Restaurant owners keep asking us for a robot waiter, because they can't find people to carry plates all evening. It should follow a magnetic strip on the floor from the kitchen, stop at the right table, speak to the guests and wait until they've taken the dish. It carries two trays, one above the other, and should look like a friendly figure with a face. The strip is already fixed: 30 mm wide, up to 1.5 mm thick, with 125 kHz radio tags at the tables.

It carries 5 kg of food in all, and that may all be on the top tray. Each tray takes a 380 x 280 mm platter and dishes 120 mm tall, and seated guests must reach in, so no rim above 1.15 m. It drives at 0.75 m/s, runs 12 hours and charges overnight. Keep it under 550 mm wide, 1.65 m tall and 50 kg, and able to turn round in a 1.2 m aisle. Floors have 5 degree ramps and 2 mm tile lips, and they're sometimes damp from the mop. People will bump into it, so it has to come back upright from a 10 degree tilt in any direction, fully loaded. Staff need an obvious stop button, and one person must be able to push a dead robot out of the way without tools or power. Trays come off for washing, and spills mustn't reach the electrics.

We'd build about 200 a year. It's a middle-priced product: it has to look finished, but owners will compare it with wages. We're a small builder of service machines. We can't pay for large steel moulds, and nobody here laminates by hand.

---

**What decides the design**

The trays must reach out to seated guests while the robot stays narrow, so the food hangs well ahead of the wheels. That sets the chassis, the skeleton and the place of the battery. The load cases are 5 kg on the top tray, a 5 degree ramp, a 2 mm lip, a bump and a dead stop. The nominal mass is 41 kg. Adding up the pieces gives about 46 kg, so I use 46 kg empty and 51 kg loaded for all loads.

**1. Turning in the aisle: drive wheels in the middle**

- Two driven wheels stand 368 mm apart on an axle under the body, with two castors ahead and two behind. The farthest tray corner is 495 mm ahead and 225 mm out, so it sweeps √(495² + 225²) = 544 mm, a circle of 1.09 m.
- With the axle back at the rear castors, 122 mm behind, the circle grows to 1.31 m and the aisle is too narrow.
- With the axle forward at the front castors, the wheels reach 245 mm ahead, but at their outer faces the round skirt reaches only about 155 mm.

**2. Keeping grip at the foot of a ramp: sprung drives**

- The frame stands on its four castors. At the foot of a 5 degree ramp the floor under the axle lies 160 × tan 5° × 145/305 = 6.7 mm below the line of the castors. Rigid drive wheels would hang in the air there.
- Each drive therefore trails on a 90 mm welded steel fork that swings 5 degrees each way, or 7.8 mm at the wheel. A coil spring gives 8.5 N/mm × 10.95 mm = 93 N.
- A spring alone leaves the tall body soft to a push. A stiff rubber buffer beside it, screwed 0.6 mm down, raises the wheel load from about 72 to 125 N.
- The front castors sit on a beam that rocks 2 degrees each way, 5 mm across their 150 mm spacing.

**3. Falling forward: skids inside the hem**

- The castors stand as far out as they can swivel inside the skirt. An acetal skid lies 75 mm ahead of the front castors' contact and 8 mm above the floor; a ramp's foot takes 75 × tan 5° = 6.6 mm of that.
- Two acetal rods at the front quarters, also 8 mm up, catch a diagonal tilt.
- The 4 kg battery sits low, 109 mm behind the axle, against the trays.
- With the battery alone, 5 kg on the top tray would leave the rear castors only about 3 N. A steel flat bar of 250 x 70 x 20 mm, 2.75 kg, is therefore welded under the base plate inside the rear beam, 122 mm behind the axle. The rear castors then carry 28 N, and the loaded centre of mass lies 63 mm ahead of the axle instead of 73, and by estimate 478 mm up.
- If the castors stop dead at 0.75 m/s, which is worth 28.7 mm of lift, the tipping robot can raise itself 28.7 × 478² / (478² + 97² + 450²) = 15 mm, with 450 mm as its estimated radius of gyration. To go over the skid it must rise √(172² + 470²) − 478 = 22 mm. Without the bar it would be 16 mm out of 18.

**4. Drive torque**

| Need | Each wheel asks | Each wheel has |
|---|---|---|
| 5 degree ramp, 51 kg, rolling drag taken as 0.015 | 51 × 9.81 × (sin 5° + 0.015) / 2 = 26 N | 3.8 N m / 0.0625 m = 61 N |
| 2 mm lip, 222 N on the front castors | 222 × tan 23° / 2 = 47 N | 61 N |
| Parking on the ramp | 22 N | brake: 0.2 N m × 25 / 0.0625 m = 80 N |

The bought gear motor turns at 120 rpm, which is 0.785 m/s on a 125 mm wheel. A jaw coupling keeps wheel loads off the gearhead. The 12 mm axle runs in two 6001 bearings at 173 and 185 mm from the centre. The dished wheel puts its tread at 184 mm, almost over the outer one.

**5. Holding the trays out: a steel skeleton inside fixed arms**

- A column under the trays would stand 320 mm ahead, 73 mm beyond the hem, and the chassis would have to grow out to it. The arms carry them instead, and nothing in the arms moves.
- Trays, carrier and food weigh about 10.2 kg: 100 N at 0.32 m is 32 N m. With the food in the middle, each arm tube, 25.4 x 1.5 mm, takes half: 16 000 / 636 mm³ = 25 MPa. The 38.1 mm square spine sees 32 000 / 2 578 mm³ = 12 MPa.
- Two spring pins locate each arm. Slots in wrist brackets and tray rails take up welding error.
- The trays are beech with plywood floors. Slots in their battens drop over screw heads, so they lift off for washing.

**6. A figure without large moulds: formed ABS halves**

Injection moulds and hand lay-up are both ruled out. Vacuum forming needs only cheap tools, and asks for draft (2.6 degrees on the main bodies) and a parting. Skirt walls are 4 mm, torso, waist band and head 3 mm, smaller covers 2.5 mm. Most halves meet over ABS lap strips. The waist band hangs over the skirt's top and sheds spills past it.

**7. Stopping, and rolling away dead**

- A stop button on the back can't be seen from the front, so a second one sits on the chest, 1.12 m above the floor. Dishes 120 mm tall end at 1.10 m, so it shows above them, and from the front edge of the tray it is a reach of 352 mm.
- A lead inside the torso joins the two in series. Either one drops the drive contactor and lets the spring-applied brakes close.
- A pull knob 520 mm above the floor lifts both brakes through Bowden cables. Its contact keeps the drives dead while it is out.

**8. Sensing, power and leads**

- The strip sensor hangs 25 mm above the floor, with the tag reader behind it. Five sonars watch the front; the upper two dip 8 degrees to pass under the lower tray. A flat sensor lies under each tray; the two share one input, which tells only that nothing stands over the middle of either. Small dishes off the middle go unseen and two orders can't be told apart, so each tray needs more sensors and its own input.
- 48 V × 12 Ah = 576 Wh; at an average of 45 W that is 12.8 hours. Charging at 2 A takes 6 hours plus the taper.
- The main power leads stay below the waist. One loom with signals, 12 V and 5 V, and three thin leads for the stop and start buttons climb the mast. The controller and power boards stand upright under a hood, and their leads leave downward so that drips run away.

**Making, at 200 a year**

- Chassis and skeleton: S235 sheet, laser cut and bent, sawn flat bar, and sawn or bent tube, welded; powder coated or zinc plated.
- Tray side frames: stainless 304, welded and polished; the cross rails between them are laser-cut aluminium.
- Pivot blocks and bearing housings: machined aluminium; axles turned from C45.
- Shells: vacuum formed, trimmed and painted; upper arms and neck column are sawn ABS tube. Sonar seats: sintered nylon, which needs no tool.
- Trays: routed beech and laser-cut plywood, glued bare and then varnished.
- Bought: gear motors with brakes, wheels, castors, bearings, buffers, battery, drivers, converters, sensors, display and controls.

**Assembly and service**

1. Fit castors, skids, pivot blocks, springs and drives under the base plate, then the floor sensors.
2. Add mast, boards, power units and battery.
3. Lower the bonded skirt over the mast, whose cap centres it, and screw it down. Fit the brake release.
4. Bolt on the upper frame and the closed arms, then torso, neck and head.
5. Fit side frames, cross rails and trays; close the hatch.

The battery, 240 mm wide, leaves through a 252 mm rear opening, and the power units behind it can then be reached. The screws of its strap lie just beside the opening and need an angled key. A whole drive comes down with the skirt on.

**Check against the brief**

- Width 498 of 550 mm, height 1480 of 1650 mm, turning circle 1.09 of 1.2 m: met.
- Mass about 46 kg by sum with the ballast, only 8% under the limit of 50: not shown until weighed. The nominal 41 kg is too low and must be corrected.
- Food: all 5 kg over one arm gives 75 N × 320 mm / 636 mm³ = 38 MPa of 235, met at rest. The welds under a bump or dead stop are still to be worked out.
- Strip, tags and speech: sensor, 125 kHz reader and loudspeaker are drawn, the software isn't. The loudspeaker faces backward, so its loudness at the table must be measured.
- Waiting until the dish is taken: not met for small dishes off the middle or for two orders, until each tray has more sensors and its own input.
- Platter: 426 x 326 mm inside the walls, met. Dish height: about 135 mm under the forearms, the lowest place, met. Highest rim 1019 of 1150 mm: met.
- Speed: 0.785 m/s for 0.75, met. Overnight charging: 6 hours plus the taper, met on paper, to be tested. 12 hours: 12.8 at a guessed 45 W, gone once the battery has lost 6%, so open. The draw must be measured and, without a reserve, a larger battery fitted.
- 5 degree ramp: torque and brakes met. Going down loaded, the drive wheels carry 500 × (97 × cos 5° − 478 × sin 5°) / 160 = 172 N and ask a grip of 51 × 9.81 × sin 5° / 172 = 0.25. Without the ballast it would be 0.32. That is still marginal on wet tile. The ramps are entered when the route is set up, and the controller takes them at 0.3 m/s, but the slope asks that grip at any speed. About 4 kg are left under the limit if more ballast is needed. To be tested.
- 2 mm lip: torque met. From standstill it asks a grip of 94 / 250 = 0.38, more than the slope does, so on wet tile it is likely to slip. Larger front castors must be worked out, and damp tile is to be tested.
- 10 degree tilt: the weakest way, straight back onto castors swung forward, goes over at atan((99 + 63) / 478) = 18.7 degrees. Met on the estimated centre of mass, to be tested.
- Stop button: met, with one on the back and one on the chest. Brake release without tools or power, removable trays: met. The force to push a dead robot, and spills: to be tested.
- Price: not costed; to be added up before release.

A weak spot that stays open: the buffers must be set again as the treads wear. After 0.6 × 90 / 46 = 1.2 mm of wear they no longer press, so a service interval must be fixed from a wear test.

One I don't accept on paper alone: if the castors stop dead at full speed, the robot uses 15 of the 22 mm that keep it from going over the skid. Both figures rest on an estimated centre of mass, and a fall could hurt a guest. The stop must be tested with 5 kg on top before release.

design.py (build123d, millimetres) builds the pieces and their assembly, and ends with product, the parts list, where each made piece names the folder of its shop programs. Its other words: bodies: what moves as one, the first standing still; joins: how the copies of a body hold; joints: a tree, each at 0 in the pose drawn; stops: copies that meet at the end of a range; couples: gears, screws, belts and cables; rolls: how it runs on the floor; springs: their two ends; cables: drawn only; order: each copy with the way it comes from, and how far; show: about six seconds of the product at work; along: threaded on before the wire is fixed; bends: pressed aside as the other moves; carries: the load of its use; yearly: how many are made in a year; spec: the ratings, loads, sizes and flows of such a product; drives: what moves each axis; tools: tool points with their payload. Part 1 of 4:

FILE: design.py
"""Waiter robot that follows a magnetic strip and carries two wooden trays. It looks toward -y.

 Skirt and forearms are bonded, filled
and then painted; the backs of torso and head are screwed on."""

import math
from bisect import bisect
from functools import cache, partial
from itertools import accumulate

from build123d import *


# ---- Stock
THIN, SHEET, PLATE, THICK, LIGHT = 1.9, 2.66, 4.76, 6.35, 3.04  # LIGHT is aluminium
BOND = 0.1  # glue line
COAT = 0.05  # paint on the shells
SEAM = 0.09  # each trimmed rim stands back from its parting by nearly a glue line
DRAFT = 2.6  # of the forming tools, degrees
CLEAR = {3: 3.4, 4: 4.5, 5: 5.5, 6: 6.6}  # clearance holes
CLINCH = {4: (5.4, 7.9, 2), 5: (6.4, 8.7, 2), 6: (8.7, 11, 4)}  # self-clinching nuts: shank, body, height
STANDOFF_D, STANDOFF_L = 4.2, 10
INSERT_HOLE = 5  # for M4
LAP_W, LAP_T = 22, 1.5  # ABS strip behind the seams

# ---- Skirt. Rows: height, half width, depth in front, depth behind
SKIRT = [(12, 233, 248, 186, 2.9), (160, 226, 241, 179, 2.9), (275, 216, 227, 174, 3), (400, 202, 203, 164, 3), (540, 181, 169, 147, 3),
         (685, 153, 126, 121, 2.8), (760, 134, 107, 105, 2.6), (815, 118, 93, 93, 2.5), (848, 105, 83, 83, 2.4), (866, 97, 77, 77, 2.4)]
SKIRT_WALL, HEM_Z, SKIRT_TOP = 4, 31, 856  # the top stands inside the waist band, which sheds spills over it
SKIRT_LAP_W, SKIRT_LAP_Z = 42, (50, 825)
TRIM_Z, TRIM_H, TRIM_T = 15, 30, 3
SONARS, HIGH_SONAR = [(-110, 262), (0, 262), (110, 262)], (146, 541)  # x, z
SONAR_D, SONAR_HOLE, SONAR_BODY, SONAR_L, SONAR_GRIP, SONAR_LIP = 24, 21, 18, 22, 10, 0.8
SONAR_SEAT_D, SONAR_SEAT_HOLE, SONAR_SEAT_L, SONAR_FLANGE, SONAR_DIP = 28, 28.4, 17, 58, 8  # the upper pair look straight ahead, and dip to pass under the lower tray
OPENING_W, OPENING_H, OPENING_R, HATCH_Z = 252, 340, 12, 292  # the way to battery and boards, and to the units behind the battery
HATCH_LAP, HATCH_WALL = 18, 2.5
HATCH_SCREWS = [(x, HATCH_Z + z) for x in (-135, 135) for z in (-142, 0, 142)]
HATCH_VENTS = [(x, z) for x in range(-40, 41, 20) for z in (150, 170, 190)]
VENT_D = 6
SWITCH_AT, SWITCH_HOLE, SWITCH_L, SWITCH_PIVOT, SWITCH_THROW = (-30, 294), 12.5, 44, 7, 22
SOCKET_AT, SOCKET_HOLE = (30, 294), 16.5
RELEASE_AT, RELEASE_HOLE, RELEASE_L, RELEASE_PULL, RELEASE_PITCH = (0, 520), 22.5, 50, 8, 9  # pulled and turned, this knob holds both brakes off without power
LUG_AIMS = [(148, -200, 0.6), (210, -105, 0.25), (190, 100, 0.5)]  # where the lugs are bonded on each side, and their glue lines
LUG_W, LUG_FOOT, LUG_H, LUG_SCREW, LUG_LEAN = 20, 36, 34, 25, 3
LUG_HOLE, WASHER = 10, (20, 5.3, 1.5)  # the skirt settles on the mast's cap before its screws are drawn up

# ---- Waist band and torso
WALL = 3
BELT = [(836, 112, 90, 90, 2.5), (845, 116, 93, 93, 2.5), (853, 117.5, 94, 94, 2.5), (864, 118, 93, 93, 2.4), (878, 115, 88, 88, 2.4), (888, 109, 80, 80, 2.4), (894, 103, 74, 74, 2.4)]
BELT_Z, TORSO_Z, TORSO_TOP = 845, 888, 1210  # the band clears the skirt by 4.5 or more
BAND_LAP_Z, SIDE_LAP_Z, SHOULDER_LAP_Z = (852, 886), (890, 1048), (1161, 1207)
TORSO_SEAM, BELT_SEAM = {-1: SEAM, 1: 1.4}, 0.75  # the back is screwed on, and must not meet the front before it seats
TORSO = [(880, 107, 78, 78, 2.4), (925, 115, 82, 86, 2.5), (975, 131, 88, 94, 2.7), (1005, 144, 96, 97, 2.8), (1040, 157, 101, 99, 2.9), (1075, 166, 104, 100, 3),
         (1110, 169, 106, 100, 3), (1140, 166, 105, 99, 3), (1162, 158, 102, 96, 3), (1178, 143, 95, 90, 2.8), (1192, 121, 83, 80, 2.6), (1204, 94, 68, 68, 2.3), (1215, 70, 54, 54, 2.1)]
TORSO_SIDE, CHEST_Y, BACK_Y = 160, -88, 80  # the flats under the shoulder caps, the chest frame and the rear controls
# Chest frame, one side from the top down: x and z of its outer edge, then of its recess
CHEST = [(0, 91, 0, 63), (42, 90, 25, 62.5), (80, 86, 47, 60), (108, 71, 62, 51), (121, 44, 68, 33), (123, 12, 70, 10), (115, -24, 69.5, -14),
         (99, -60, 67, -35), (80, -90, 60, -52), (55, -108, 44, -60.5), (27, -114, 22, -63), (0, -115, 0, -63.5)]
# Its roll: the share of the way from the edge to the recess, and the height there
CHEST_ROLL = [(-0.05, -5), (0.02, 2), (0.12, 8), (0.25, 13.5), (0.4, 18.5), (0.55, 22), (0.68, 23.5), (0.79, 23), (0.88, 20.5), (0.95, 17), (1, 13)]
CHEST_Z, COVER_WALL, PANEL_T = 1090, 2.5, 3
SCREEN_Z, SCREEN, SCREEN_CUT, SCREEN_SCREWS = 1124, (146, 96), (124, 76), (135, 70)  # rear controls
STOP_AT, STOP_HOLE = (66, 1042), 22.5
FRONT_STOP_AT, FRONT_STOP_WAY = (0, 1120), 48  # on the chest panel, over the dishes; its contacts pass through the torso's wall
START_AT, START_HOLE = (-66, 1042), 19.5
SPEAKER_Z, SPEAKER_W, SPEAKER_PITCH = 955, 66, 53
GRILLE_D, GRILLE_RINGS = 5, [(0, 1), (8, 6), (16, 12), (24, 18)]

# ---- Neck and head
COLLAR_AT, COLLAR_TILT = (0, 16, 1254), 18
COLLAR_HOLE, COLLAR_ROLL_AT, COLLAR_ROLL = 64, (104, 9), 11
NECK_Z, NECK_FOOT, NECK_RIM, NECK_HOLE, NECK_SCREW_X = TORSO_TOP + 0.5, (70, 54), 115.5, 66, 52
COLUMN_D, COLUMN_WALL = 88.9, 5
HEAD_Z, HEAD_R, HEAD_FLAT, HEAD_HOLE = 1364, 116, 109, 70  # flats and openings under the ears and on the neck
HEAD_OPENINGS = [Plane(Vector(way) * HEAD_FLAT, z_dir=way) for way in ((-1, 0, 0), (1, 0, 0), (0, -1, 0))]
WINDOW_Z, WINDOW_W, WINDOW_UP, WINDOW_DOWN = 22, 105, 43, 80  # the widest line above the head's centre, and half axes from there
VISOR_LAP, VISOR_BACK = 7, 24
EAR_D, EAR_H, EAR_EDGE = 80, 16, 13
CARRIER_T, CARRIER_BOLTS, CARRIER_WINDOW = 6, (-46, 56), (168, 72)
BRIDGE, BRIDGE_BOLTS, DISPLAY_SOCKET, DISPLAY_STUD = (20, 102), 88, (30, -20), 6
DOT_PITCH, DOT_D, DOTS, DISPLAY_T, DISPLAY_Z, DISPLAY_POSTS, DISPLAY_POST_L = 4, 3.4, (40, 16), 11, 5, (140, 44), 30
HEART = [(2, 5), (1, 6), (0, 7), (0, 7), (0, 7), (0, 7), (0, 6), (0, 6), (0, 5), (0, 4), (0, 3), (0, 2), (0, 1)]  # lit columns on each side of its middle, row by row
EYE_X = 12 * DOT_PITCH

# ---- Arms
SHOULDER_X, SHOULDER_Z, ELBOW_Z, TOE_IN = 196, 1108, 881, 7
CAP_D, CAP_L, CAP_EDGE, CAP_GAP = 117, 86, 28, 18
ARM_D, SLEEVE_TOP = 69.85, 1068
BEND_R, ELBOW_LAP, ARM_START = 50.8, 16, 55
# Forearm and hand, rows as for the skirt, measured along the arm from the elbow
FOREARM = [(45, 34.9, 34.9, 34.9, 2), (90, 34.9, 34.9, 34.9, 2), (150, 32, 30, 30, 2), (215, 27, 22.5, 22.5, 2), (250, 26, 19.5, 19.5, 2), (290, 33, 17.5, 17.5, 2)]
PALM_AT, HAND_L, HAND_W, HAND_T = 335, 68, 76, 34
CORE_D, TUBE_WALL, CORE_TOP, CORE_REACH = 25.4, 1.5, 1140, 348  # steel cores
RING_T, RING_Z, RING_AT = 6, (945, 1050), 70
WRIST_POSTS, POST_D, POST_HOLE, POST_L, POST_THREAD = (267, 332), 11.112, 11.3, 33, 12
LEAD_AT, LEAD_HOLE, POST_WAY = 165, 13, 12.5  # a JST XH plug of three ways passes the lead's hole
FOREARM_LAP = (80, 335)
FLANGE, FLANGE_BOLTS, FLANGE_PINS = (44, 72), (28, 52), [(0, -29), (0, 29)]
PIN_D, PIN_L, PIN_WAY = 3, 10, 3.2

# ---- Trays and their carrier
TRAY_W, TRAY_D, TRAY_H, TRAY_ARCH, TRAY_WALL, TRAY_EDGE = 450, 350, 37, 54, 12, 3
TRAY_REBATE, GROOVE_Z, GROOVE_DEEP, FLOOR_T = 6, 9, 4, 6
GRIP_L, GRIP_H, GRIP_Z = 96, 18, 32
TRAYS = [(-320, 965), (-305, 699)]  # middle and underside
# Each tray lifts off for washing: slots in its battens drop over the heads of the screws that hold a cross rail
BATTEN_W, PEG_PITCH, PEG_SLOT = 20, 24, 9.5
PEG_X = TRAY_W / 2 - TRAY_WALL - BATTEN_W / 2
CROSS_RAIL = (444, 44)
FRAME_X = TRAY_W / 2 + 0.8 + THIN  # inner faces of the uprights
UPRIGHT, UPRIGHT_WALL, REAR_UPRIGHT_Y, FRONT_UPRIGHT_Y, FRONT_LEAN = 9.525, 1.2, -192, -402, 8.5
RAIL_L, RAIL_LEG, RAIL_SEAT = 304, 20, 32
SETTING = 6  # slots across the wrists and along the rails set the carrier to the trays
BRACE_Z, BRACE_H, BRACE_Y = 845, 20, (-426, -187)
WRIST_Z, WRIST_X, WRIST_FRONT, WRIST_BACK, WRIST_RIB = 902, 143, -380, -246, 8
WRIST_T, WRIST_STRIP, WRIST_Y, WRIST_DROP = 3.42, 16, (-417, -187), {-1: 20, 1: 48}
DISH_LEAD_D, DISH_LEAD_AT, LEAD_TIE_Z, LEAD_TIE = 2.5, (5.8, 5.8), 785, (2.5, 1)  # the lead lies at the inner rear corner of the right rear upright
CALL_AT, CALL_BOX, CALL_SCREWS = (-335, 866), (110, 72, 24), (80, 10)  # the guest's button
DISH_SENSOR = (60, 30, 7)  # on the middle of each cross rail

# ---- Chassis
BASE_Z = 102
BASE_TOP = BASE_Z + THICK
BASE_W, BASE_FRONT, BASE_BACK, BASE_FRONT_R, BASE_BACK_R = 432, -232, 171, 170, 150
WELL, BASE_LEADS, BASE_LEAD_D = (54, 116), [(-72, 42), (72, 42), (0, -88)], 22
BALLAST = (250, 70, 20)  # flat bar, 2.75 kg; it clears the castors' screws by 4
CASTOR_X, REAR_CASTOR_Y, FRONT_CASTOR_Y = 75, 122, -183  # as far out as they can swivel inside the hem
CASTOR_D, CASTOR_W, CASTOR_H, CASTOR_PLATE, CASTOR_HOLES, CASTOR_TRAIL = 50, 20, 70, 60, 48, 23
CASTOR_T, CASTOR_HUB, CASTOR_AXLE, CASTOR_RACE, CASTOR_RACE_H = 2, 25, 6, 40, 8
# The rear beam is welded on. The front one rocks on a pin, so that its castors share their load over a tile's lip
BEAM_L, BEAM_W, BEAM_ROLL, BEAM_PLAY = 216, 80, 2, 0.3
BEAM_PIN_Z, BEAM_EAR_W, BEAM_EAR_R, BEAM_EAR_T = 87, 36, 10, 7.94
BEAM_WASHER, NUT_H = (12, 6.4, 1.6), 5.2
# A tripped robot lands on the skid, 75 ahead of its front castors; the gap takes it over the foot of a 5 degree ramp
SKID_W, SKID_T, SKID_GAP, SKID_TOP, SKID_ARCH, SKID_SCREWS = 72, 12, 8, 97, (40, 6), 52
SKID_WASHER = (18, 6.4, 1.6)
# Tilted toward a front quarter, it lands on a side skid, which stands as far over the floor as the skid
SIDE_SKID_X, SIDE_SKID_Y, SIDE_SKID_D, SIDE_SKID_THREAD = 158, -168, 25.4, 16
SIDE_SKID_L = BASE_Z - SKID_GAP
HANGER_L = 60
GUIDE_Y, GUIDE_BAR, GUIDE_PITCH = -112, (160, 22, 17), 144
READER_Y, READER, READER_PITCH = -76, (110, 40, 14), 94
BATTERY, BATTERY_Y, PAD_T, PAD_SQUEEZE = (240, 90, 150), 109, 8, 2.4
BATTERY_SOCKET = (80, -32)
BATTERY_Z = BASE_TOP + THIN + PAD_T - PAD_SQUEEZE
CRADLE_LIP, CRADLE_SCREW_X, STRAP_W, STRAP_FOOT, STRAP_SCREW_X = 16, 60, 40, 26, 137
BOARD_T, BOARD_INSET, BOARD_HOLE, BOARD_CORNER = 1.6, 5, 3.2, 3
# The boards stand upright behind the mast, under a hood, and face the hatch; their x points up
BOARD_PANEL, BOARD_PANEL_Z, HOOD_L, HOOD_FALL = (160, 240), 382, 60, 5
CONTROLLER, CONTROLLER_AT = (140, 94), (0, -68)
POWER_BOARD, POWER_BOARD_AT = (140, 94), (0, 68)
VOICE_BOARD, VOICE_BOARD_AT = (90, 64), (-14, 956)
CONTROLLER_PLUGS = {"right driver": (-49, 39), "left driver": (-30, 39), "5 V": (-12, 39), "12 V": (11, 39), "loom": (39, 39),
                    "sonars": (-24, -39), "guide": (18, -39), "reader": (40, -39), "sense": (62, -8), "halt": (-24, 29)}
POWER_PLUGS = {"battery": (48, 37), "switch": (26, 37), "contactor": (-17, 37), "left driver": (-37, 37), "right driver": (-51, 37), "charger": (60, -6),
               "5 V": (46, -37), "12 V": (31, -37), "stop": (14, -37), "left brake": (-16, -38), "right brake": (-34, -38), "release": (1, -29), "sense": (-62, -16)}
VOICE_PLUGS = {"loom": (-14, -24), "speaker": (26, -24), "face": (-25, 24), "call": (-7, 24), "dish": (7, 24), "panel": (23, 24)}
# The units stand on a panel beside the mast. With the battery out, a straight driver reaches each of their screws through the hatch
UNIT_PANEL_W, UNIT_PANEL_Z, UNIT_PANEL_R, UNIT_NOTCH = 264, (124, 272), 6, (100, 186)  # the notch's width and top clear the gussets
SOCKET_INSET, SOCKET_H, UNIT_EAR = 7, 4, 3
DRIVER, DRIVER_AT, DRIVER_PITCH = (58, 104, 28), (100, 217), 94  # places are x and z
CONVERTER, CONVERTER_AT, CONVERTER_PITCH = (40, 76, 20), (46, 230), 66
CONTACTOR, CONTACTOR_AT, CONTACTOR_PITCH = (36, 66, 40), (88, 143), 56

# ---- Drives. Each trails on a swing arm. A preloaded spring keeps its wheel on the floor through a hollow, and a stiff rubber buffer,
# screwed half a turn past touching with the chassis on a flat floor, raises the wheel's load from 72 to 125 N and steadies the body
AXLE_Y, WHEEL_D, WHEEL_W, WHEEL_X, TREAD_T = 0, 125, 35, 184, 8
AXLE_Z = WHEEL_D / 2
GEAR_X, GEAR_D, GEAR_L, MOTOR_D, MOTOR_L, BRAKE_D, BRAKE_L, PILOT_D, PILOT_L, BOLT_CIRCLE = 126, 56, 44, 57, 56, 50, 24, 32, 2, 45
SHAFT_D, OUTPUT_L = 12, 16
KEY_B, KEY_SEAT, KEY_HUB, KEY_SHORT, KEY_LONG = 4, 2.5, 1.8, 10, 14  # DIN 6885
COUPLING_D, COUPLING_L, COUPLING_HUB, COUPLING_Z = 30, 35, 11, 4
HOUSING_FLANGE, HOUSING_D, HOUSING_L, HOUSING_ROOM, HOUSING_LIP, HOUSING_THROAT = 29, 35.5, 67, 40.5, 2.5, 24
BEARING_D, BEARING_W, BEARING_RING = 28, 8, 17.1  # 6001
SEAT_D, JOURNAL_D, RECESS_D = BEARING_D + 0.01, SHAFT_D + 0.005, PILOT_D + 0.04  # H7, k5 and F8: only the turning rings are tight
SPACER_D, SPACER_L = 15.875, 4
CLIP_D, CLIP_T, CLIP_SLOT, END_PLAY = 29.4, 1.2, 1.3, 0.2  # DIN 472
BEARINGS_Z, BEARINGS_L = HOUSING_ROOM + HOUSING_LIP, 2 * BEARING_W + SPACER_L
BEARINGS_X = GEAR_X + BEARINGS_Z
HUB_L, AXLE_STUB, COLLAR_D, COLLAR_L, AXLE_THREAD = 18, 12.5, 15.5, 3, 16
AXLE_L = BEARINGS_L + HUB_L - 0.5
PIVOT_D, PIVOT_L, PIVOT_HEAD, PIVOT_ARM, PIVOT_EYE = 8, 40, 13, 90, 12
SWING = 5  # degrees: 7.8 at the wheel, of which the foot of a 5 degree ramp takes 6.7
PIVOT_Y, PIVOT_HOLE = AXLE_Y - PIVOT_ARM, PIVOT_D + 0.1
SWING_X, SWING_T, SWING_NOSE, SWING_PLAY = GEAR_X + HOUSING_FLANGE, 7.94, 31, 0.4  # the arm's inner face
CHEEK_X = SWING_X - PIVOT_L + 0.5
BLOCK_X = (CHEEK_X + PLATE + SWING_X) / 2
BLOCK_W, BLOCK_L, BLOCK_UNDER, BLOCK_AHEAD, BLOCK_THREAD = 32, 40, 11.5, 8, 14  # its middle lies ahead of the bore
BLOCK_BOLT, BLOCK_PIN, BLOCK_PIN_DEEP = (9, 12), (-10, 14), 5.5  # screws on one diagonal, and on the other two pins that set the wheel's direction
BUSH_D, BUSH_L, BUSH_FLANGE = 10, 10, 15
SPRING_X, SPRING_ARM, SPRING_D, SPRING_WIRE, SPRING_COILS, SPRING_FREE = 112, 46, 16, 2, 7, 40  # 8.5 N/mm: 93 N as fitted, 59 N with the wheel right down
SPRING_Y = PIVOT_Y + SPRING_ARM
SHELF_X, SHELF_Y, SHELF_TONGUE, SHELF_LAND, SHELF_SLOT = 101, (-58, -32), 16, 5, (12, 10)  # the slot swings clear of the spring's guide
SHELF_Z = round(BASE_Z - PIVOT_L + (SPRING_ARM + PIVOT_HEAD / 2) * math.tan(math.radians(SWING)), 1)  # right down, it lies on the head of the spring's guide
SPRING_L = BASE_Z - SHELF_Z - THICK
BUFFER, BUFFER_PLATE, BUFFER_SQUEEZE = (30, 20, 8, 20), 2, 0.6  # diameter, height, thread and length of the stud; 174 N/mm
BUFFER_Z = SHELF_Z + THICK + BUFFER[1] - BUFFER_SQUEEZE
YOKE_X, YOKE_W, YOKE_T, YOKE_PIN, YOKE_ARM, YOKE_THROW, ABUTMENT_X, ABUTMENT_T = 10, 8, 2, 4, 47, 10, 30, 3  # the brake's hand release, and the stop for its cable

# ---- Mast and upper frame
MAST, FOOT, FOOT_BOLTS, GUSSET = 38.1, 104, 80, (30, 70)
WAIST_Z, WAIST_PLATE, WAIST_BOLTS, WAIST_PINS = 848, (92, 108), 68, [(-36, 0), (36, 0)]
# The mast's cap centres the skirt, and takes a push on it, through a sponge trim that is squeezed by 2
MAST_CAP, MAST_CAP_Y, CAP_WINDOW, CAP_WINDOW_X = (95.5, 72.5, 2.35), 1, (68, 34), 67  # half width, half depth, fullness
CAP_TRIM, CAP_TRIM_LIP = 9, (4, 3)
LOOM_Y, LOOM_HOLE = -35, 25
MAST_LEADS = {"loom": (7, 7), "stop": (-1, 4), "start": (-5, 4), "halt": (-9, 3)}  # x and diameter
TIES_Z, TIE_W, TIE_T = (510, 630, 750), 4.8, 1.2
CROSSBAR, SPINE_CAP, NECK_TUBE, NECK_TUBE_TOP = 31.75, (76, 48), 25.4, 1432
FLANGE_X = SHOULDER_X - CORE_D / 2 - THICK
STAY_W, STAY_X, STAY_Z, STAY_WAY = 25, 88, 1008, 9
STAY_SCREW, STAY_EDGE = {-1: 18, 1: 33}, 9  # in the front and the rear ear
STAY_L = BACK_Y - CHEST_Y - 2 * WALL
STAY_Y = (BACK_Y + CHEST_Y) / 2
TORSO_SCREWS = {side: [(s * x, z) for x, z in ((STAY_X, SHOULDER_Z + CROSSBAR / 2 + at), (MAST / 2 + at, STAY_Z)) for s in (-1, 1)] for side, at in STAY_SCREW.items()}
NECK_PLATE, NECK_LEAD_Y, NECK_LEAD_D = (124, 76), -24, 16  # the face lead's JST PH plug passes its bush
PILLAR_D, PILLAR_L, PILLAR_THREAD = 15.875, 100, 14  # from the neck tube to the back of the head

UP = (Align.CENTER, Align.CENTER, Align.MIN)
DOWN = (Align.CENTER, Align.CENTER, Align.MAX)
SIDES = (-1, 1)


def sin(degrees):
    return math.sin(math.radians(degrees))


def cos(degrees):
    return math.cos(math.radians(degrees))


def tan(degrees):
    return math.tan(math.radians(degrees))


def corners(width, length):
    return [(i * width / 2, j * length / 2) for i in SIDES for j in SIDES]


def board_holes(size):
    """At the corners, and amid the long edges of a board over 100."""
    spots = corners(size[0] - 2 * BOARD_INSET, size[1] - 2 * BOARD_INSET)
    return spots + [(0, y) for _, y in spots[:2] if size[0] > 100]


def between(x, y, z):
    """A block from its three ranges."""
    return Solid.make_box(x[1] - x[0], y[1] - y[0], z[1] - z[0], Plane((x[0], y[0], z[0])))


def facing(point, direction):
    """The place of a part whose z axis points along direction."""
    return Plane(point, z_dir=direction).location


# ======== Sculpted surfaces

def arch(z, half, depth, n, draft, count=8):
    """Points at even steps on half a rounded outline, from +x over +y to -x; its flanks lean in by the draft."""
    rises = [sin(k * 0.25) ** (2 / n) for k in range(361)]
    fine = [Vector((half - tan(draft) * depth * r) * (1 - r ** n) ** (1 / n), depth * r, z) for r in rises]
    run = [0, *accumulate((b - a).length for a, b in zip(fine, fine[1:]))]
    spots = [(bisect(run, s := run[-1] * k / count) - 1, s) for k in range(count)]
    quarter = [fine[i] + (fine[i + 1] - fine[i]) * ((s - run[i]) / (run[i + 1] - run[i])) for i, s in spots]
    return [*quarter, Vector(0, depth, z), *(Vector(-p.X, p.Y, z) for p in quarter[::-1])]


def even(rows, count):
    """Rows at even steps, on curves that pass through the given ones and never overshoot them."""
    steps = [math.hypot(b[0] - a[0], max(abs(v - u) for u, v in zip(a[1:4], b[1:4]))) for a, b in zip(rows, rows[1:])]
    rates = [[(v - u) / h for u, v in zip(a, b)] for a, b, h in zip(rows, rows[1:], steps)]
    slopes = [rates[0], *([2 * p * q / (p + q) if p * q > 0 else 0 for p, q in zip(a, b)] for a, b in zip(rates, rates[1:])), rates[-1]]
    out = []
    for i in range(count):
        s, k = i * sum(steps) / (count - 1), 0
        while k < len(steps) - 1 and s > steps[k]:
            s, k = s - steps[k], k + 1
        t, h = s / steps[k], steps[k]
        out.append([(1 + 2 * t) * (1 - t) ** 2 * a + t * (1 - t) ** 2 * h * p + t * t * (3 - 2 * t) * b + t * t * (t - 1) * h * q
                    for a, b, p, q in zip(rows[k], rows[k + 1], slopes[k], slopes[k + 1])])
    return out


def inset(grid, wall, closed):
    """A net of points moved inward by the wall, square to its surface."""
    out = []
    for i, row in enumerate(grid):
        below, above = grid[max(i - 1, 0)], grid[min(i + 1, len(grid) - 1)]
        ends = [row[-1], *row, row[0]] if closed else [row[0], *row, row[-1]]
        out.append([p - (ends[j + 2] - ends[j]).cross(above[j] - below[j]).normalized() * wall for j, p in enumerate(row)])
    return out


def levelled(row, z=None):
    z = sum(p.Z for p in row) / len(row) if z is None else z
    return [Vector(p.X, p.Y, z) for p in row]


def loop(points):
    return Wire([Edge.make_spline(points, periodic=True, parameters=list(range(len(points) + 1)))])


def half_body(rows, side, wall, count, draft=DRAFT):
    """The front (side -1) or back (1) half of a body through rows; with a wall, the room inside it, which reaches 1 past the parting."""
    grid = [[Vector(side * p.X, side * p.Y, p.Z) for p in arch(z, half, back if side > 0 else front, n, draft)] for z, half, front, back, n in even(rows, count)]
    if wall:
        grid = inset(grid, wall, closed=False)
        grid = [levelled(grid[0]), *grid[1:-1], levelled(grid[-1])]
        grid = [[Vector(row[0].X, -side, row[0].Z), *row[1:-1], Vector(row[-1].X, -side, row[-1].Z)] for row in grid]
    return Solid.make_loft([Wire([Edge.make_spline(row, parameters=list(range(len(row)))), Edge.make_line(row[-1], row[0])]) for row in grid])


@cache
def skirt_body(side, wall=0):
    return half_body(SKIRT, side, wall, 14)


@cache
def belt_body(wall=0):
    return half_body(BELT, 1, wall, 12)


@cache
def torso_body(side, wall=0):
    return half_body(TORSO, side, wall, 26) & between((-300, 300), (CHEST_Y + wall, BACK_Y - wall), (800, 1300))


@cache
def forearm_body(wall=0):
    hand = [(PALM_AT + HAND_L * sin(a), HAND_W / 2 * cos(a), HAND_T / 2 * cos(a), HAND_T / 2 * cos(a), 2) for a in (0, 15, 30, 45, 57, 67, 75, 82)]
    return half_body(FOREARM + hand, 1, wall, 44, draft=0)


def chest_ring(share, height):
    side = [Vector(xo + (xi - xo) * share, zo + (zi - zo) * share, height) for xo, zo, xi, zi in CHEST]
    return [Vector(-p.X, p.Y, p.Z) for p in side[:-1]] + side[:0:-1]


@cache
def chest_body(wall=0):
    grid = inset([chest_ring(*row) for row in CHEST_ROLL], wall, closed=True)
    grid = [levelled(grid[0], CHEST_ROLL[0][1] - wall), *grid[1:-1], levelled(grid[-1], CHEST_ROLL[-1][1] - wall)]
    return Solid.make_loft([loop(row) for row in grid])


COLLAR_PLACE = Location(COLLAR_AT, (COLLAR_TILT, 0, 0))


def in_neck(x, y, z):
    """A point of the robot in the coordinates of neck and collar."""
    return (COLLAR_PLACE.inverse() * Location((x, y, z))).position


@cache
def neck_body(wall=0):
    """The flare from a level oval on the torso to the collar's tilted rim."""
    turns = range(0, 360, 15)
    foot = [in_neck(NECK_FOOT[0] * cos(a), NECK_FOOT[1] * sin(a), NECK_Z) for a in turns]
    rim = [Vector(NECK_RIM * cos(a), NECK_RIM * sin(a), 0) for a in turns]
    lines = list(zip(*inset([foot, rim], wall, closed=True)))
    floor, upright = in_neck(0, 0, NECK_Z + wall), in_neck(0, 0, 1) - in_neck(0, 0, 0)
    low = [a + (b - a) * ((floor - a).dot(upright) / (b - a).dot(upright)) for a, b in lines]
    high = [a + (b - a) * ((3 * wall - a.Z) / (b.Z - a.Z)) for a, b in lines]
    return Solid.make_loft([loop(low), loop(high)], ruled=True)


def cup_body(diameter, height, edge, wall=0):
    """A drafted drum with a round edge; with a wall, the room inside it, which reaches below its rim."""
    foot, top = -3 * wall, height - wall
    with BuildPart() as cup:
        with Locations((0, 0, foot)):
            Cone(diameter / 2 - wall - foot * tan(DRAFT), diameter / 2 - wall - top * tan(DRAFT), top - foot, align=UP)
        fillet(cup.edges().filter_by(GeomType.CIRCLE).sort_by(Axis.Z)[-1], edge - wall)
    return cup.part


def collar_body(wall=0):
    """The dish and its rolled rim; with a wall, the room under them."""
    (r, h), roll, foot = COLLAR_ROLL_AT, COLLAR_ROLL - wall, -3 * wall
    slope = math.degrees(math.atan2(h, r - COLLAR_HOLE) + math.asin(COLLAR_ROLL / math.hypot(h, r - COLLAR_HOLE)))
    inner, outer = (r - roll * sin(slope), h + roll * cos(slope)), (r + roll * cos(DRAFT), h + roll * sin(DRAFT))
    with BuildPart() as collar:
        with BuildSketch(Plane.XZ):
            with BuildLine():
                ThreePointArc(inner, (r, h + roll), outer)
                Polyline(outer, (outer[0] + (outer[1] - foot) * tan(DRAFT), foot), (inner[0] - (inner[1] - foot) / tan(slope), foot), inner)
            make_face()
        revolve(axis=Axis.Z)
    return collar.part


def elbow_body(radius, lap):
    """Half a round bend with two straight ends, about the corner's centre of bend."""
    with BuildPart() as elbow:
        with BuildSketch(Plane.XZ) as section:
            with Locations((BEND_R, 0)):
                Circle(radius)
            split(bisect_by=Plane.XZ, keep=Keep.BOTTOM)
        revolve(section.sketch, Axis.Z, 90)
        extrude(section.sketch, lap, dir=(0, -1, 0))
        extrude(section.sketch.rotate(Axis.Z, 90), lap, dir=(-1, 0, 0))
    return elbow.part


def spot(body, start, direction):
    """Where a line of sight leaves a body: a plane with z along the outward normal and x level."""
    hits = body.find_intersection_points(Axis(start, direction))
    point, normal = max(hits, key=lambda hit: hit[0].dot(Vector(direction)))
    return Plane(point, x_dir=Vector(0, 0, 1).cross(normal), z_dir=normal)


@cache
def on_skirt(side, x, z):
    return spot(skirt_body(side), (x, 0, z), (0, side, 0))


def on_hatch(x, z):
    return on_skirt(1, x, z).offset(BOND + HATCH_WALL)


@cache
def lug_places():
    """Each lug stands on the base plate, with its tab against the skirt's inside and its foot toward -x."""
    places = []
    for x, y, glue in [(s * x, y, glue) for x, y, glue in LUG_AIMS for s in SIDES]:
        wall = spot(skirt_body(1 if y > 0 else -1, SKIRT_WALL), (0, 0, BASE_TOP), (x, y, 0))
        places.append(Location(wall.origin, math.degrees(math.atan2(wall.z_dir.Y, wall.z_dir.X))) * Pos(-glue, 0, 0))
    return places


def drill(planes, diameter, depth=12):
    """Holes square to a shell, in the part that is being built."""
    with Locations(*planes):
        Cylinder(diameter / 2, 2 * depth, mode=Mode.SUBTRACT)


def on_back(x, z):
    return Plane((x, BACK_Y, z), x_dir=(-1, 0, 0), z_dir=(0, 1, 0))


def on_chest(x, z):
    return Plane((x, CHEST_Y, z), x_dir=(1, 0, 0), z_dir=(0, -1, 0))


# ======== Shells

def skirt_half(side):
    with BuildPart() as half:
        add(skirt_body(side) & between((-300, 300), sorted((SEAM * side, 300 * side)), (HEM_Z, SKIRT_TOP)))
        add(skirt_body(side, SKIRT_WALL), mode=Mode.SUBTRACT)
    return half.part


def make_skirt_front():
    half, seats = skirt_half(-1), [on_skirt(-1, *at) for at in SONARS]
    with BuildPart() as skirt:
        add(half)
        drill(seats, SONAR_HOLE)
        with BuildSketch(Plane.XZ):
            with Locations(*[(s * HIGH_SONAR[0], HIGH_SONAR[1]) for s in SIDES]):
                Circle(SONAR_SEAT_HOLE / 2)
        extrude(amount=300, mode=Mode.SUBTRACT)
    return skirt.part


def high_sonar(side):
    """The mouth of a seat."""
    point = on_skirt(-1, *HIGH_SONAR).origin
    return Plane((side * point.X, point.Y - SONAR_SEAT_L, point.Z), x_dir=(1, 0, 0), z_dir=(0, -cos(SONAR_DIP), -sin(SONAR_DIP)))


def sonar_seat(side):
    """A socket that stands out of the skirt's flank, bonded in from behind by its flange."""
    mouth = high_sonar(1)
    axis = Plane.XZ.shift_origin((HIGH_SONAR[0], 0, HIGH_SONAR[1]))
    wall = spot(skirt_body(-1, SKIRT_WALL), axis.origin, axis.z_dir)
    flange = Solid.make_cylinder(SONAR_FLANGE / 2, 2 * SONAR_L, wall.offset(-SONAR_L)) & skirt_body(-1, SKIRT_WALL + BOND)
    with BuildPart() as seat:
        add(flange)
        with Locations(axis):
            Cylinder(SONAR_SEAT_D / 2, 300, align=UP)
        add(skirt_body(-1, SKIRT_WALL + BOND + TRIM_T), mode=Mode.SUBTRACT)
        split(bisect_by=mouth, keep=Keep.BOTTOM)
        drill([mouth], SONAR_HOLE, SONAR_L)
        with Locations(mouth):
            Cylinder(SONAR_BODY / 2, 6 * SONAR_L, mode=Mode.SUBTRACT)
        if side < 0:
            mirror(about=Plane.YZ, mode=Mode.REPLACE)
    return seat.part


def make_left_sonar_seat():
    return sonar_seat(1)


def make_right_sonar_seat():
    return sonar_seat(-1)


def lap_strip(room, side, wall, width, heights):
    """A strip behind the seam at +x; room gives the inside of the half on that side for a wall."""
    half = (room(wall + 1.5 * BOND) & between((0, 300), sorted((0, side * width / 2)), heights)) - room(wall + 1.5 * BOND + LAP_T)
    with BuildPart() as strip:
        add(half)
        mirror(about=Plane.XZ)
    return strip.part


def make_skirt_lap():
    return lap_strip(partial(skirt_body, 1), 1, SKIRT_WALL, SKIRT_LAP_W, SKIRT_LAP_Z)


def make_band_lap():
    return lap_strip(belt_body, 1, WALL, LAP_W, BAND_LAP_Z)


def make_side_lap():
    return lap_strip(partial(torso_body, -1), -1, WALL, LAP_W, SIDE_LAP_Z)


def make_shoulder_lap():
    return lap_strip(partial(torso_body, -1), -1, WALL, LAP_W, SHOULDER_LAP_Z)


def make_forearm_lap():
    return lap_strip(forearm_body, 1, COVER_WALL, LAP_W / 2, FOREARM_LAP)


def make_head_lap():
    """Over the crown, from ear to ear."""
    with BuildPart() as strip:
        Sphere(HEAD_R - WALL - BOND)
        Sphere(HEAD_R - WALL - BOND - LAP_T, mode=Mode.SUBTRACT)
        add(between((-HEAD_R, HEAD_R), (EAR_D / 2, HEAD_R), (-LAP_W / 2, LAP_W / 2)), mode=Mode.INTERSECT)
    return strip.part


def hatch_opening():
    with BuildSketch() as outline:
        with Locations((0, HATCH_Z)):
            RectangleRounded(OPENING_W, OPENING_H, OPENING_R)
    return outline.sketch


def make_skirt_back():
    half, opening, seats = skirt_half(1), Plane.XZ * hatch_opening(), [on_skirt(1, *at) for at in HATCH_SCREWS]
    with BuildPart() as skirt:
        add(half)
        extrude(opening, 300, dir=(0, 1, 0), mode=Mode.SUBTRACT)
        drill(seats, INSERT_HOLE)
        drill([on_skirt(1, *RELEASE_AT)], RELEASE_HOLE)
    return skirt.part


def make_hatch():
    with BuildPart() as hatch:
        with Locations((0, 150, HATCH_Z)):
            Box(OPENING_W + 2 * HATCH_LAP, 200, OPENING_H + 2 * HATCH_LAP)
        add(skirt_body(1, -BOND - HATCH_WALL), mode=Mode.INTERSECT)
        add(skirt_body(1, -BOND), mode=Mode.SUBTRACT)
        drill([on_hatch(*at) for at in HATCH_SCREWS], CLEAR[4])
        drill([on_hatch(*at) for at in HATCH_VENTS], VENT_D)
        drill([on_hatch(*SWITCH_AT)], SWITCH_HOLE)
        drill([on_hatch(*SOCKET_AT)], SOCKET_HOLE)
    return hatch.part


def make_hem_trim():
    """A rubber strip, bonded inside the hem."""
    with BuildPart() as trim:
        for side in SIDES:
            band = skirt_body(side, SKIRT_WALL + BOND) & between((-300, 300), sorted((0, 300 * side)), (TRIM_Z, TRIM_Z + TRIM_H))
            add(band - skirt_body(side, SKIRT_WALL + BOND + TRIM_T))
    return trim.part


def make_waist_band():
    with BuildPart() as band:
        add(belt_body() & between((-200, 200), (BELT_SEAM, 200), (BELT_Z, TORSO_Z - SEAM)))
        add(belt_body(WALL), mode=Mode.SUBTRACT)
    return band.part


def torso_half(side):
    with BuildPart() as half:
        add(torso_body(side) & between((-TORSO_SIDE, TORSO_SIDE), sorted((TORSO_SEAM[side] * side, 200 * side)), (TORSO_Z + SEAM, TORSO_TOP)))
        add(torso_body(side, WALL), mode=Mode.SUBTRACT)
    return half.part


def make_torso_front():
    half = torso_half(-1)
    with BuildPart() as torso:
        add(half)
        drill([on_chest(*at) for at in TORSO_SCREWS[-1]], INSERT_HOLE)  # under the chest frame; the screws are driven from the back
        drill([on_chest(*FRONT_STOP_AT)], FRONT_STOP_WAY)
    return torso.part


SCREEN_HOLES = [(x, SCREEN_Z + z) for x, z in corners(*SCREEN_SCREWS)]
SPEAKER_HOLES = [(x, SPEAKER_Z + z) for x, z in corners(SPEAKER_PITCH, SPEAKER_PITCH)]
GRILLE = [(r * cos(360 * k / count), SPEAKER_Z + r * sin(360 * k / count)) for r, count in GRILLE_RINGS for k in range(count)]


def screen_opening():
    with BuildSketch() as outline:
        with Locations((0, SCREEN_Z)):
            RectangleRounded(*SCREEN_CUT, 4.5)
    return outline.sketch


def make_torso_back():
    half, opening = torso_half(1), Plane.XZ * screen_opening()
    with BuildPart() as torso:
        add(half)
        extrude(opening, 100, dir=(0, 1, 0), mode=Mode.SUBTRACT)
        drill([on_back(*at) for at in TORSO_SCREWS[1]], CLEAR[4])
        drill([on_back(*at) for at in SCREEN_HOLES + SPEAKER_HOLES], CLEAR[3])
        drill([on_back(*at) for at in GRILLE], GRILLE_D)
        drill([on_back(*STOP_AT)], STOP_HOLE)
        drill([on_back(*START_AT)], START_HOLE)
    return torso.part


def make_chest_frame():
    with BuildPart() as frame:
        add(chest_body() & between((-200, 200), (-200, 200), (0, 50)))
        add(chest_body(COVER_WALL), mode=Mode.SUBTRACT)
        drill([Plane((FRONT_STOP_AT[0], FRONT_STOP_AT[1] - CHEST_Z, CHEST_ROLL[-1][1]))], STOP_HOLE)
    return frame.part


def make_chest_panel():
    with BuildPart() as panel:
        with BuildSketch():
            add(Face(loop(chest_ring(1.015, 0))))
        extrude(amount=PANEL_T, dir=(0, 0, 1))
        drill([Plane((FRONT_STOP_AT[0], FRONT_STOP_AT[1] - CHEST_Z, 0))], STOP_HOLE)
    return panel.part


def on_neck_floor(x):
    return Plane(in_neck(x, 0, NECK_Z), z_dir=in_neck(0, 0, 1) - in_neck(0, 0, 0))


def make_neck():
    with BuildPart() as neck:
        add(neck_body())
        add(neck_body(COVER_WALL), mode=Mode.SUBTRACT)
        drill([on_neck_floor(0)], NECK_HOLE)
        drill([on_neck_floor(s * NECK_SCREW_X) for s in SIDES], CLEAR[4])
    return neck.part


def make_collar():
    outside, room = collar_body(), collar_body(COVER_WALL)
    with BuildPart() as collar:
        add(outside)
        add(room, mode=Mode.SUBTRACT)
    return collar.part


COLUMN_Z = NECK_Z + COVER_WALL
COLUMN_L = HEAD_Z - HEAD_FLAT - COLUMN_Z - BOND


def make_neck_column():
    with BuildPart() as column:
        with BuildSketch():
            Circle(COLUMN_D / 2)
            Circle(COLUMN_D / 2 - COLUMN_WALL, mode=Mode.SUBTRACT)
        extrude(amount=COLUMN_L)
    return column.part


def window_outline():
    with BuildSketch() as outline:
        with BuildLine():
            EllipticalCenterArc((0, WINDOW_Z), WINDOW_W, WINDOW_UP, start_angle=0, arc_size=180)
            EllipticalCenterArc((0, WINDOW_Z), WINDOW_W, WINDOW_DOWN, start_angle=180, arc_size=180)
        make_face()
    return outline.sketch


def head_half():
    """A hemisphere about z, with the crown toward +y."""
    with BuildPart() as half:
        Sphere(HEAD_R)
        Sphere(HEAD_R - WALL, mode=Mode.SUBTRACT)
        add(between((-HEAD_FLAT, HEAD_FLAT), (-HEAD_FLAT, 200), (SEAM, 200)), mode=Mode.INTERSECT)
        drill(HEAD_OPENINGS, HEAD_HOLE)
    return half.part


def make_head_front():
    half, window = head_half(), window_outline()
    with BuildPart() as head:
        add(half)
        extrude(window, HEAD_R + 1, mode=Mode.SUBTRACT)
    return head.part


def make_head_back():
    half = head_half()
    with BuildPart() as head:
        add(half)
        drill([Plane.XY.offset(HEAD_R)], CLEAR[6])
    return head.part


VISOR_R = HEAD_R - WALL - BOND


def make_visor():
    """Bonded behind the window."""
    with BuildPart() as visor:
        Sphere(VISOR_R)
        Sphere(VISOR_R - COVER_WALL, mode=Mode.SUBTRACT)
        add(between((-HEAD_FLAT + 0.5, HEAD_FLAT - 0.5), (WINDOW_Z - WINDOW_DOWN - VISOR_LAP, WINDOW_Z + WINDOW_UP + VISOR_LAP), (VISOR_BACK, 200)), mode=Mode.INTERSECT)
    return visor.part


def make_ear():
    outside, room = cup_body(EAR_D, EAR_H, EAR_EDGE), cup_body(EAR_D, EAR_H, EAR_EDGE, COVER_WALL)
    with BuildPart() as ear:
        add(outside)
        add(room, mode=Mode.SUBTRACT)
    return ear.part


DISPLAY_HOLES = [(x, DISPLAY_Z + z) for x, z in corners(*DISPLAY_POSTS)]
CARRIER_INSERTS = [(0, z) for z in CARRIER_BOLTS] + [(x, DISPLAY_Z + z) for x, z in corners(DISPLAY_POSTS[0], BRIDGE_BOLTS)]


def make_face_carrier():
    """A black bulkhead, bonded in the front of the head; the display goes in and out through its window"""
    with BuildPart() as carrier:
        with BuildSketch():
            Circle(math.sqrt((HEAD_R - WALL) ** 2 - (NECK_TUBE / 2 + CARRIER_T) ** 2) - BOND)
            Rectangle(2 * HEAD_FLAT - 2, 2 * HEAD_R, mode=Mode.INTERSECT)
            with Locations((0, -HEAD_R)):
                RectangleRounded(60, 60, 8, mode=Mode.SUBTRACT)  # the face loom passes here
            with Locations((0, DISPLAY_Z)):
                RectangleRounded(*CARRIER_WINDOW, 4, mode=Mode.SUBTRACT)
            holes(CARRIER_INSERTS, INSERT_HOLE)
        extrude(amount=CARRIER_T)
    return carrier.part


def make_display_bridge():
    """Spans the carrier's window from behind, and carries one end of the display"""
    with BuildPart() as bridge:
        with BuildSketch():
            RectangleRounded(*BRIDGE, 4)
            holes([(0, s * pitch / 2) for pitch in (DISPLAY_POSTS[1], BRIDGE_BOLTS) for s in SIDES], CLEAR[4])
        extrude(amount=LIGHT)
    return bridge.part


CAP_X = TORSO_SIDE + 0.5


def cap_opening():
    """The way in for the upper arm; y runs along the cap's axis."""
    with BuildSketch() as outline:
        with Locations((0, SHOULDER_X - CAP_X)):
            Circle(ARM_D / 2 + BOND)
        RectangleRounded(CAP_GAP, 24, 5)
    return outline.sketch


def make_shoulder_cap():
    outside, room, opening = cup_body(CAP_D, CAP_L, CAP_EDGE), cup_body(CAP_D, CAP_L, CAP_EDGE, COVER_WALL), Plane.XZ * cap_opening()
    with BuildPart() as cap:
        add(outside)
        add(room, mode=Mode.SUBTRACT)
        extrude(opening, CAP_D, dir=(0, -1, 0), mode=Mode.SUBTRACT)
    return cap.part


SLEEVE_L = SLEEVE_TOP - ELBOW_Z - ARM_START


def make_upper_arm():
    with BuildPart() as arm:
        with BuildSketch():
            Circle(ARM_D / 2)
            Circle(ARM_D / 2 - COVER_WALL, mode=Mode.SUBTRACT)
        extrude(amount=SLEEVE_L)
    return arm.part


def make_elbow():
    outside, room = elbow_body(ARM_D / 2 + BOND + COVER_WALL, ELBOW_LAP), elbow_body(ARM_D / 2 + BOND, ELBOW_LAP + 1)
    with BuildPart() as elbow:
        add(outside & between((-200, 200), (-200, 200), (SEAM, 200)))
        add(room, mode=Mode.SUBTRACT)
    return elbow.part


def make_forearm_bottom():
    with BuildPart() as shell:
        add(forearm_body() & between((-60, 60), (SEAM, 60), (ARM_START, 500)))
        add(forearm_body(COVER_WALL), mode=Mode.SUBTRACT)
    return shell.part


def make_forearm_top():
    half = make_forearm_bottom()
    with BuildPart() as shell:
        add(half)
        drill([Plane((0, HAND_T / 2, at), z_dir=(0, 1, 0)) for at in WRIST_POSTS], POST_WAY)
        drill([Plane((0, ARM_D / 2 - 8, LEAD_AT), z_dir=(0, 1, 0))], LEAD_HOLE)
    return shell.part


def make_arm_ring():
    """Centres a shell on its core; the lead runs in the slot"""
    with BuildPart() as ring:
        with BuildSketch():
            Circle(ARM_D / 2 - COVER_WALL - 2 * BOND)
            with Locations((0, ARM_D / 2)):
                SlotCenterToCenter(ARM_D, CORE_D + 2 * BOND, rotation=90, mode=Mode.SUBTRACT)
        extrude(amount=RING_T)
    return ring.part


# ======== Trays

FLOOR_W, FLOOR_D = (size - 2 * (TRAY_WALL - GROOVE_DEEP) - 1 for size in (TRAY_W, TRAY_D))
END_L = TRAY_D - 2 * (TRAY_WALL - TRAY_REBATE)
GROOVE_W = FLOOR_T + 2 * BOND  # the floor is glued in all round, on bare wood; the tray is then varnished whole


def make_tray_side():
    """Lies on its outer face; y is its height."""
    with BuildPart() as side:
        Box(TRAY_W, TRAY_H, TRAY_WALL, align=(Align.CENTER, Align.MIN, Align.MIN))
        fillet(side.edges().group_by(Axis.Z)[0] + [side.edges().group_by(Axis.Z)[-1].sort_by(Axis.Y)[-1]], TRAY_EDGE)
        with Locations(*[(s * TRAY_W / 2, 0, TRAY_WALL) for s in SIDES]):
            Box(2 * TRAY_WALL, 3 * TRAY_H, TRAY_REBATE, align=DOWN, mode=Mode.SUBTRACT)
        with Locations((0, GROOVE_Z + FLOOR_T / 2, TRAY_WALL)):
            Box(TRAY_W, GROOVE_W, GROOVE_DEEP, align=DOWN, mode=Mode.SUBTRACT)
    return side.part

def tray_end_outline():
    with BuildSketch() as outline:
        with BuildLine():
            Polyline((-END_L / 2, TRAY_H), (-END_L / 2, 0), (END_L / 2, 0), (END_L / 2, TRAY_H))
            ThreePointArc((END_L / 2, TRAY_H), (0, TRAY_ARCH), (-END_L / 2, TRAY_H))
        make_face()
        with Locations((0, GRIP_Z)):
            SlotOverall(GRIP_L, GRIP_H, mode=Mode.SUBTRACT)
    return outline.sketch


def make_tray_end():
    outline = tray_end_outline()
    with BuildPart() as end:
        extrude(outline, TRAY_WALL, dir=(0, 0, 1))
        outer, inner = (group.filter_by(lambda e: abs(e.center().X) < END_L / 2 - 1) for group in end.edges().group_by(Axis.Z)[::2])
        fillet(outer + inner.filter_by(lambda e: e.center().Y > 1), TRAY_EDGE)
        with Locations((0, GROOVE_Z + FLOOR_T / 2, TRAY_WALL)):
            Box(END_L, GROOVE_W, GROOVE_DEEP, align=DOWN, mode=Mode.SUBTRACT)
    return end.part


def make_tray_floor():
    with BuildPart() as floor:
        Box(FLOOR_W, FLOOR_D, FLOOR_T, align=UP)
    return floor.part


def make_tray_batten():
    with BuildPart() as batten:
        Box(BATTEN_W, RAIL_L, GROOVE_Z, align=UP)
        with BuildSketch():
            SlotCenterToCenter(PEG_PITCH, PEG_SLOT, rotation=90)
        extrude(amount=GROOVE_Z, mode=Mode.SUBTRACT)
    return batten.part


# ======== Sheet and tube

def folded(points, thickness):
    """The section of a bent sheet whose outside follows the points, lying to their left; inside radii are one thickness."""
    line = [Vector(*p) for p in points]
    ways = [(b - a).normalized() for a, b in zip(line, line[1:])]
    lefts = [Vector(-w.Y, w.X) for w in ways]
    mitres = [lefts[0], *((a + b) / (1 + a.dot(b)) for a, b in zip(lefts, lefts[1:])), lefts[-1]]
    inside = [p + m * thickness for p, m in zip(line, mitres)]
    with BuildSketch() as section:
        Polygon(*line, *inside[::-1], align=None)
        for k in range(1, len(line) - 1):
            turns_left = ways[k - 1].cross(ways[k]).Z > 0
            for point, wide in ((line[k], turns_left), (inside[k], not turns_left)):
                fillet(section.vertices().sort_by_distance(point)[0], thickness * (2 if wide else 1))
    return section.sketch


def channel(width, height, thickness):
    return folded([(-width / 2, height), (-width / 2, 0), (width / 2, 0), (width / 2, height)], thickness)


def square_tube(size, length, wall=TUBE_WALL):
    with BuildPart() as tube:
        with BuildSketch():
            RectangleRounded(size, size, 1.5 * wall)
            RectangleRounded(size - 2 * wall, size - 2 * wall, 0.5 * wall, mode=Mode.SUBTRACT)
        extrude(amount=length)
    return tube.part


def holes(points, diameter):
    """Round holes in the sketch that is being drawn."""
    with Locations(*points):
        Circle(diameter / 2, mode=Mode.SUBTRACT)


# ======== Tray carrier

UPRIGHT_Z = TRAYS[1][1] - THIN
UPRIGHT_L = TRAYS[0][1] - UPRIGHT_Z - 1


def make_rear_upright():
    return square_tube(UPRIGHT, UPRIGHT_L, UPRIGHT_WALL)


def make_front_upright():
    return square_tube(UPRIGHT, UPRIGHT_L / cos(FRONT_LEAN), UPRIGHT_WALL)


def make_tray_rail():
    """An angle along y, with its heel on the y axis."""
    section = Plane.XZ * folded([(0, RAIL_LEG), (0, 0), (RAIL_SEAT, 0)], THIN)
    with BuildPart() as rail:
        extrude(section, RAIL_L / 2, both=True)
        with BuildSketch():
            with Locations(*[(FRAME_X - PEG_X, s * PEG_PITCH / 2) for s in SIDES]):
                SlotCenterToCenter(SETTING, CLEAR[5], rotation=90)
        extrude(amount=THIN, mode=Mode.SUBTRACT)
    return rail.part


PEGS = corners(2 * PEG_X, PEG_PITCH)


def make_cross_rail():
    """Ties the side frames under a tray, and carries its dish sensor"""
    with BuildPart() as rail:
        with BuildSketch():
            RectangleRounded(*CROSS_RAIL, 5)
            holes(PEGS, CLINCH[5][0])
        extrude(amount=LIGHT)
    return rail.part


def make_brace():
    with BuildPart() as brace:
        with BuildSketch():
            RectangleRounded(BRACE_Y[1] - BRACE_Y[0], BRACE_H, 2)
        extrude(amount=SHEET)
    return brace.part


def arm_place(side):
    """At the elbow's corner, with the forearm along -y."""
    return Location((side * SHOULDER_X, 0, ELBOW_Z), -side * TOE_IN)


def wrist_bracket(side):
    """A plate on the hand, with a flange down the side frame; the origin is the robot's, at the plate's underside."""
    edge = [(FRAME_X, WRIST_T - WRIST_DROP[side]), (FRAME_X, WRIST_T), (WRIST_X, WRIST_T)]
    section = Plane.XZ.offset(-WRIST_Y[0]) * folded(edge, WRIST_T)
    screws = [(SHOULDER_X - at * sin(TOE_IN), -at * cos(TOE_IN), 0) for at in WRIST_POSTS]
    with BuildPart() as bracket:
        extrude(section, WRIST_Y[1] - WRIST_Y[0], dir=(0, 1, 0))
        with BuildSketch() as notches:
            for y in (WRIST_FRONT - 50, WRIST_BACK + 50):
                with Locations((FRAME_X - WRIST_STRIP - 50, y)):
                    RectangleRounded(100, 100, 6)
            with Locations(*screws):
                SlotCenterToCenter(SETTING, CLEAR[5])
        extrude(amount=WRIST_T, mode=Mode.SUBTRACT)
        fillet(bracket.edges().filter_by(Axis.Z).group_by(Axis.X)[0], 4)
        if side > 0:
            drill([Plane((FRAME_X, CALL_AT[0] + s * CALL_SCREWS[0] / 2, CALL_AT[1] + CALL_SCREWS[1] - WRIST_Z), z_dir=(1, 0, 0)) for s in SIDES], CLEAR[3])
        else:
            mirror(about=Plane.YZ, mode=Mode.REPLACE)
    return bracket.part


def make_wrist_rib():
    """Welded under the bracket's front edge, from its inner corner to the flange's bend."""
    with BuildPart() as rib:
        Box(FRAME_X - 2 * WRIST_T - WRIST_X, WRIST_RIB, PLATE, align=Align.MIN)
    return rib.part


def make_left_wrist_bracket():
    return wrist_bracket(1)


def make_right_wrist_bracket():
    return wrist_bracket(-1)


# ======== Skeleton

def make_arm_core():
    with BuildPart() as core:
        with BuildLine() as path:
            FilletPolyline((0, 0, CORE_TOP - ELBOW_Z), (0, 0, 0), (0, -CORE_REACH, 0), radius=BEND_R)
        with BuildSketch(Plane.XY.offset(CORE_TOP - ELBOW_Z)):
            Circle(CORE_D / 2)
            Circle(CORE_D / 2 - TUBE_WALL, mode=Mode.SUBTRACT)
        sweep(path=path.line)
        drill([Plane((0, -at, 0)) for at in WRIST_POSTS], POST_HOLE, CORE_D)
    return core.part


def make_wrist_post():
    with BuildPart() as post:
        Cylinder(POST_D / 2, POST_L, align=DOWN)
        chamfer(post.edges().filter_by(GeomType.CIRCLE), 0.5)
        Cylinder(2.5, POST_THREAD, align=DOWN, mode=Mode.SUBTRACT)  # M5
        Cylinder(2.1, POST_THREAD + 3, align=DOWN, mode=Mode.SUBTRACT)
    return post.part


def flange_plate(thickness, hole, pin_hole):
    """The welding jigs take each flange by its pin holes; the pins then set the arm on the crossbar."""
    with BuildPart() as plate:
        with BuildSketch():
            RectangleRounded(*FLANGE, 6)
            holes(corners(*FLANGE_BOLTS), hole)
            holes(FLANGE_PINS, pin_hole)
        extrude(amount=thickness)
    return plate.part


def make_arm_flange():
    return flange_plate(THICK, 6, PIN_D)  # M6


def make_crossbar_flange():
    return flange_plate(PLATE, CLEAR[6], PIN_WAY)


CROSSBAR_L = 2 * (FLANGE_X - PLATE)
MAST_L = WAIST_Z - THICK - BASE_TOP - PLATE
SPINE_L = SHOULDER_Z - CROSSBAR / 2 - WAIST_Z - 2 * PLATE
NECK_TUBE_Z = SHOULDER_Z + CROSSBAR / 2
# Height, the side from which the screw goes in, the way in for its head, and its hole: each screw clamps the far wall only
NECK_TUBE_HOLES = [(HEAD_Z - NECK_TUBE_Z, -1, 12, CLEAR[6]), *((HEAD_Z + z - NECK_TUBE_Z, 1, 9, CLEAR[4]) for z in CARRIER_BOLTS)]


def make_crossbar():
    return square_tube(CROSSBAR, CROSSBAR_L)


def make_mast():
    return square_tube(MAST, MAST_L)


def make_spine():
    return square_tube(MAST, SPINE_L)


def make_spine_cap():
    """Welded all round to the spine, and along both its edges to the crossbar: all four walls take the trays' moment."""
    with BuildPart() as cap:
        with BuildSketch():
            RectangleRounded(*SPINE_CAP, 5)
        extrude(amount=PLATE)
    return cap.part


def make_neck_tube():
    blank = square_tube(NECK_TUBE, NECK_TUBE_TOP - NECK_TUBE_Z)
    with BuildPart() as tube:
        add(blank)
        for z, side, way_in, hole in NECK_TUBE_HOLES:
            drill([Plane((0, side * NECK_TUBE / 2, z), z_dir=(0, 1, 0))], way_in)
            drill([Plane((0, -side * NECK_TUBE / 2, z), z_dir=(0, 1, 0))], hole)
    return tube.part


def make_mast_foot():
    with BuildPart() as foot:
        with BuildSketch():
            RectangleRounded(FOOT, FOOT, 10)
            holes(corners(FOOT_BOLTS, FOOT_BOLTS), CLEAR[6])
            holes([(0, 0)], 20)  # vents the mast
        extrude(amount=PLATE)
    return foot.part


def make_gusset():
    with BuildPart() as gusset:
        with BuildSketch():
            Polygon((6, 0), (GUSSET[0], 0), (GUSSET[0], 6), (6, GUSSET[1]), (0, GUSSET[1]), (0, 6), align=None)
        extrude(amount=SHEET / 2, both=True)
    return gusset.part


def cap_outline(wider=0):
    """It follows the skirt's inside."""
    rear = arch(0, MAST_CAP[0] + wider, MAST_CAP[1] + wider, MAST_CAP[2], 0)[:-1]
    return Face(loop([p + Vector(0, MAST_CAP_Y) for p in (*rear, *(-p for p in rear))]))


def make_mast_cap():
    with BuildPart() as cap:
        with BuildSketch():
            add(cap_outline())
            holes(corners(WAIST_BOLTS, WAIST_BOLTS), 6)  # M6
            holes(WAIST_PINS, PIN_D)
            holes([(0, LOOM_Y)], LOOM_HOLE + 2)
            with Locations(*[(s * CAP_WINDOW_X, MAST_CAP_Y) for s in SIDES]):
                SlotOverall(*CAP_WINDOW, rotation=90, mode=Mode.SUBTRACT)
        extrude(amount=THICK)
    return cap.part
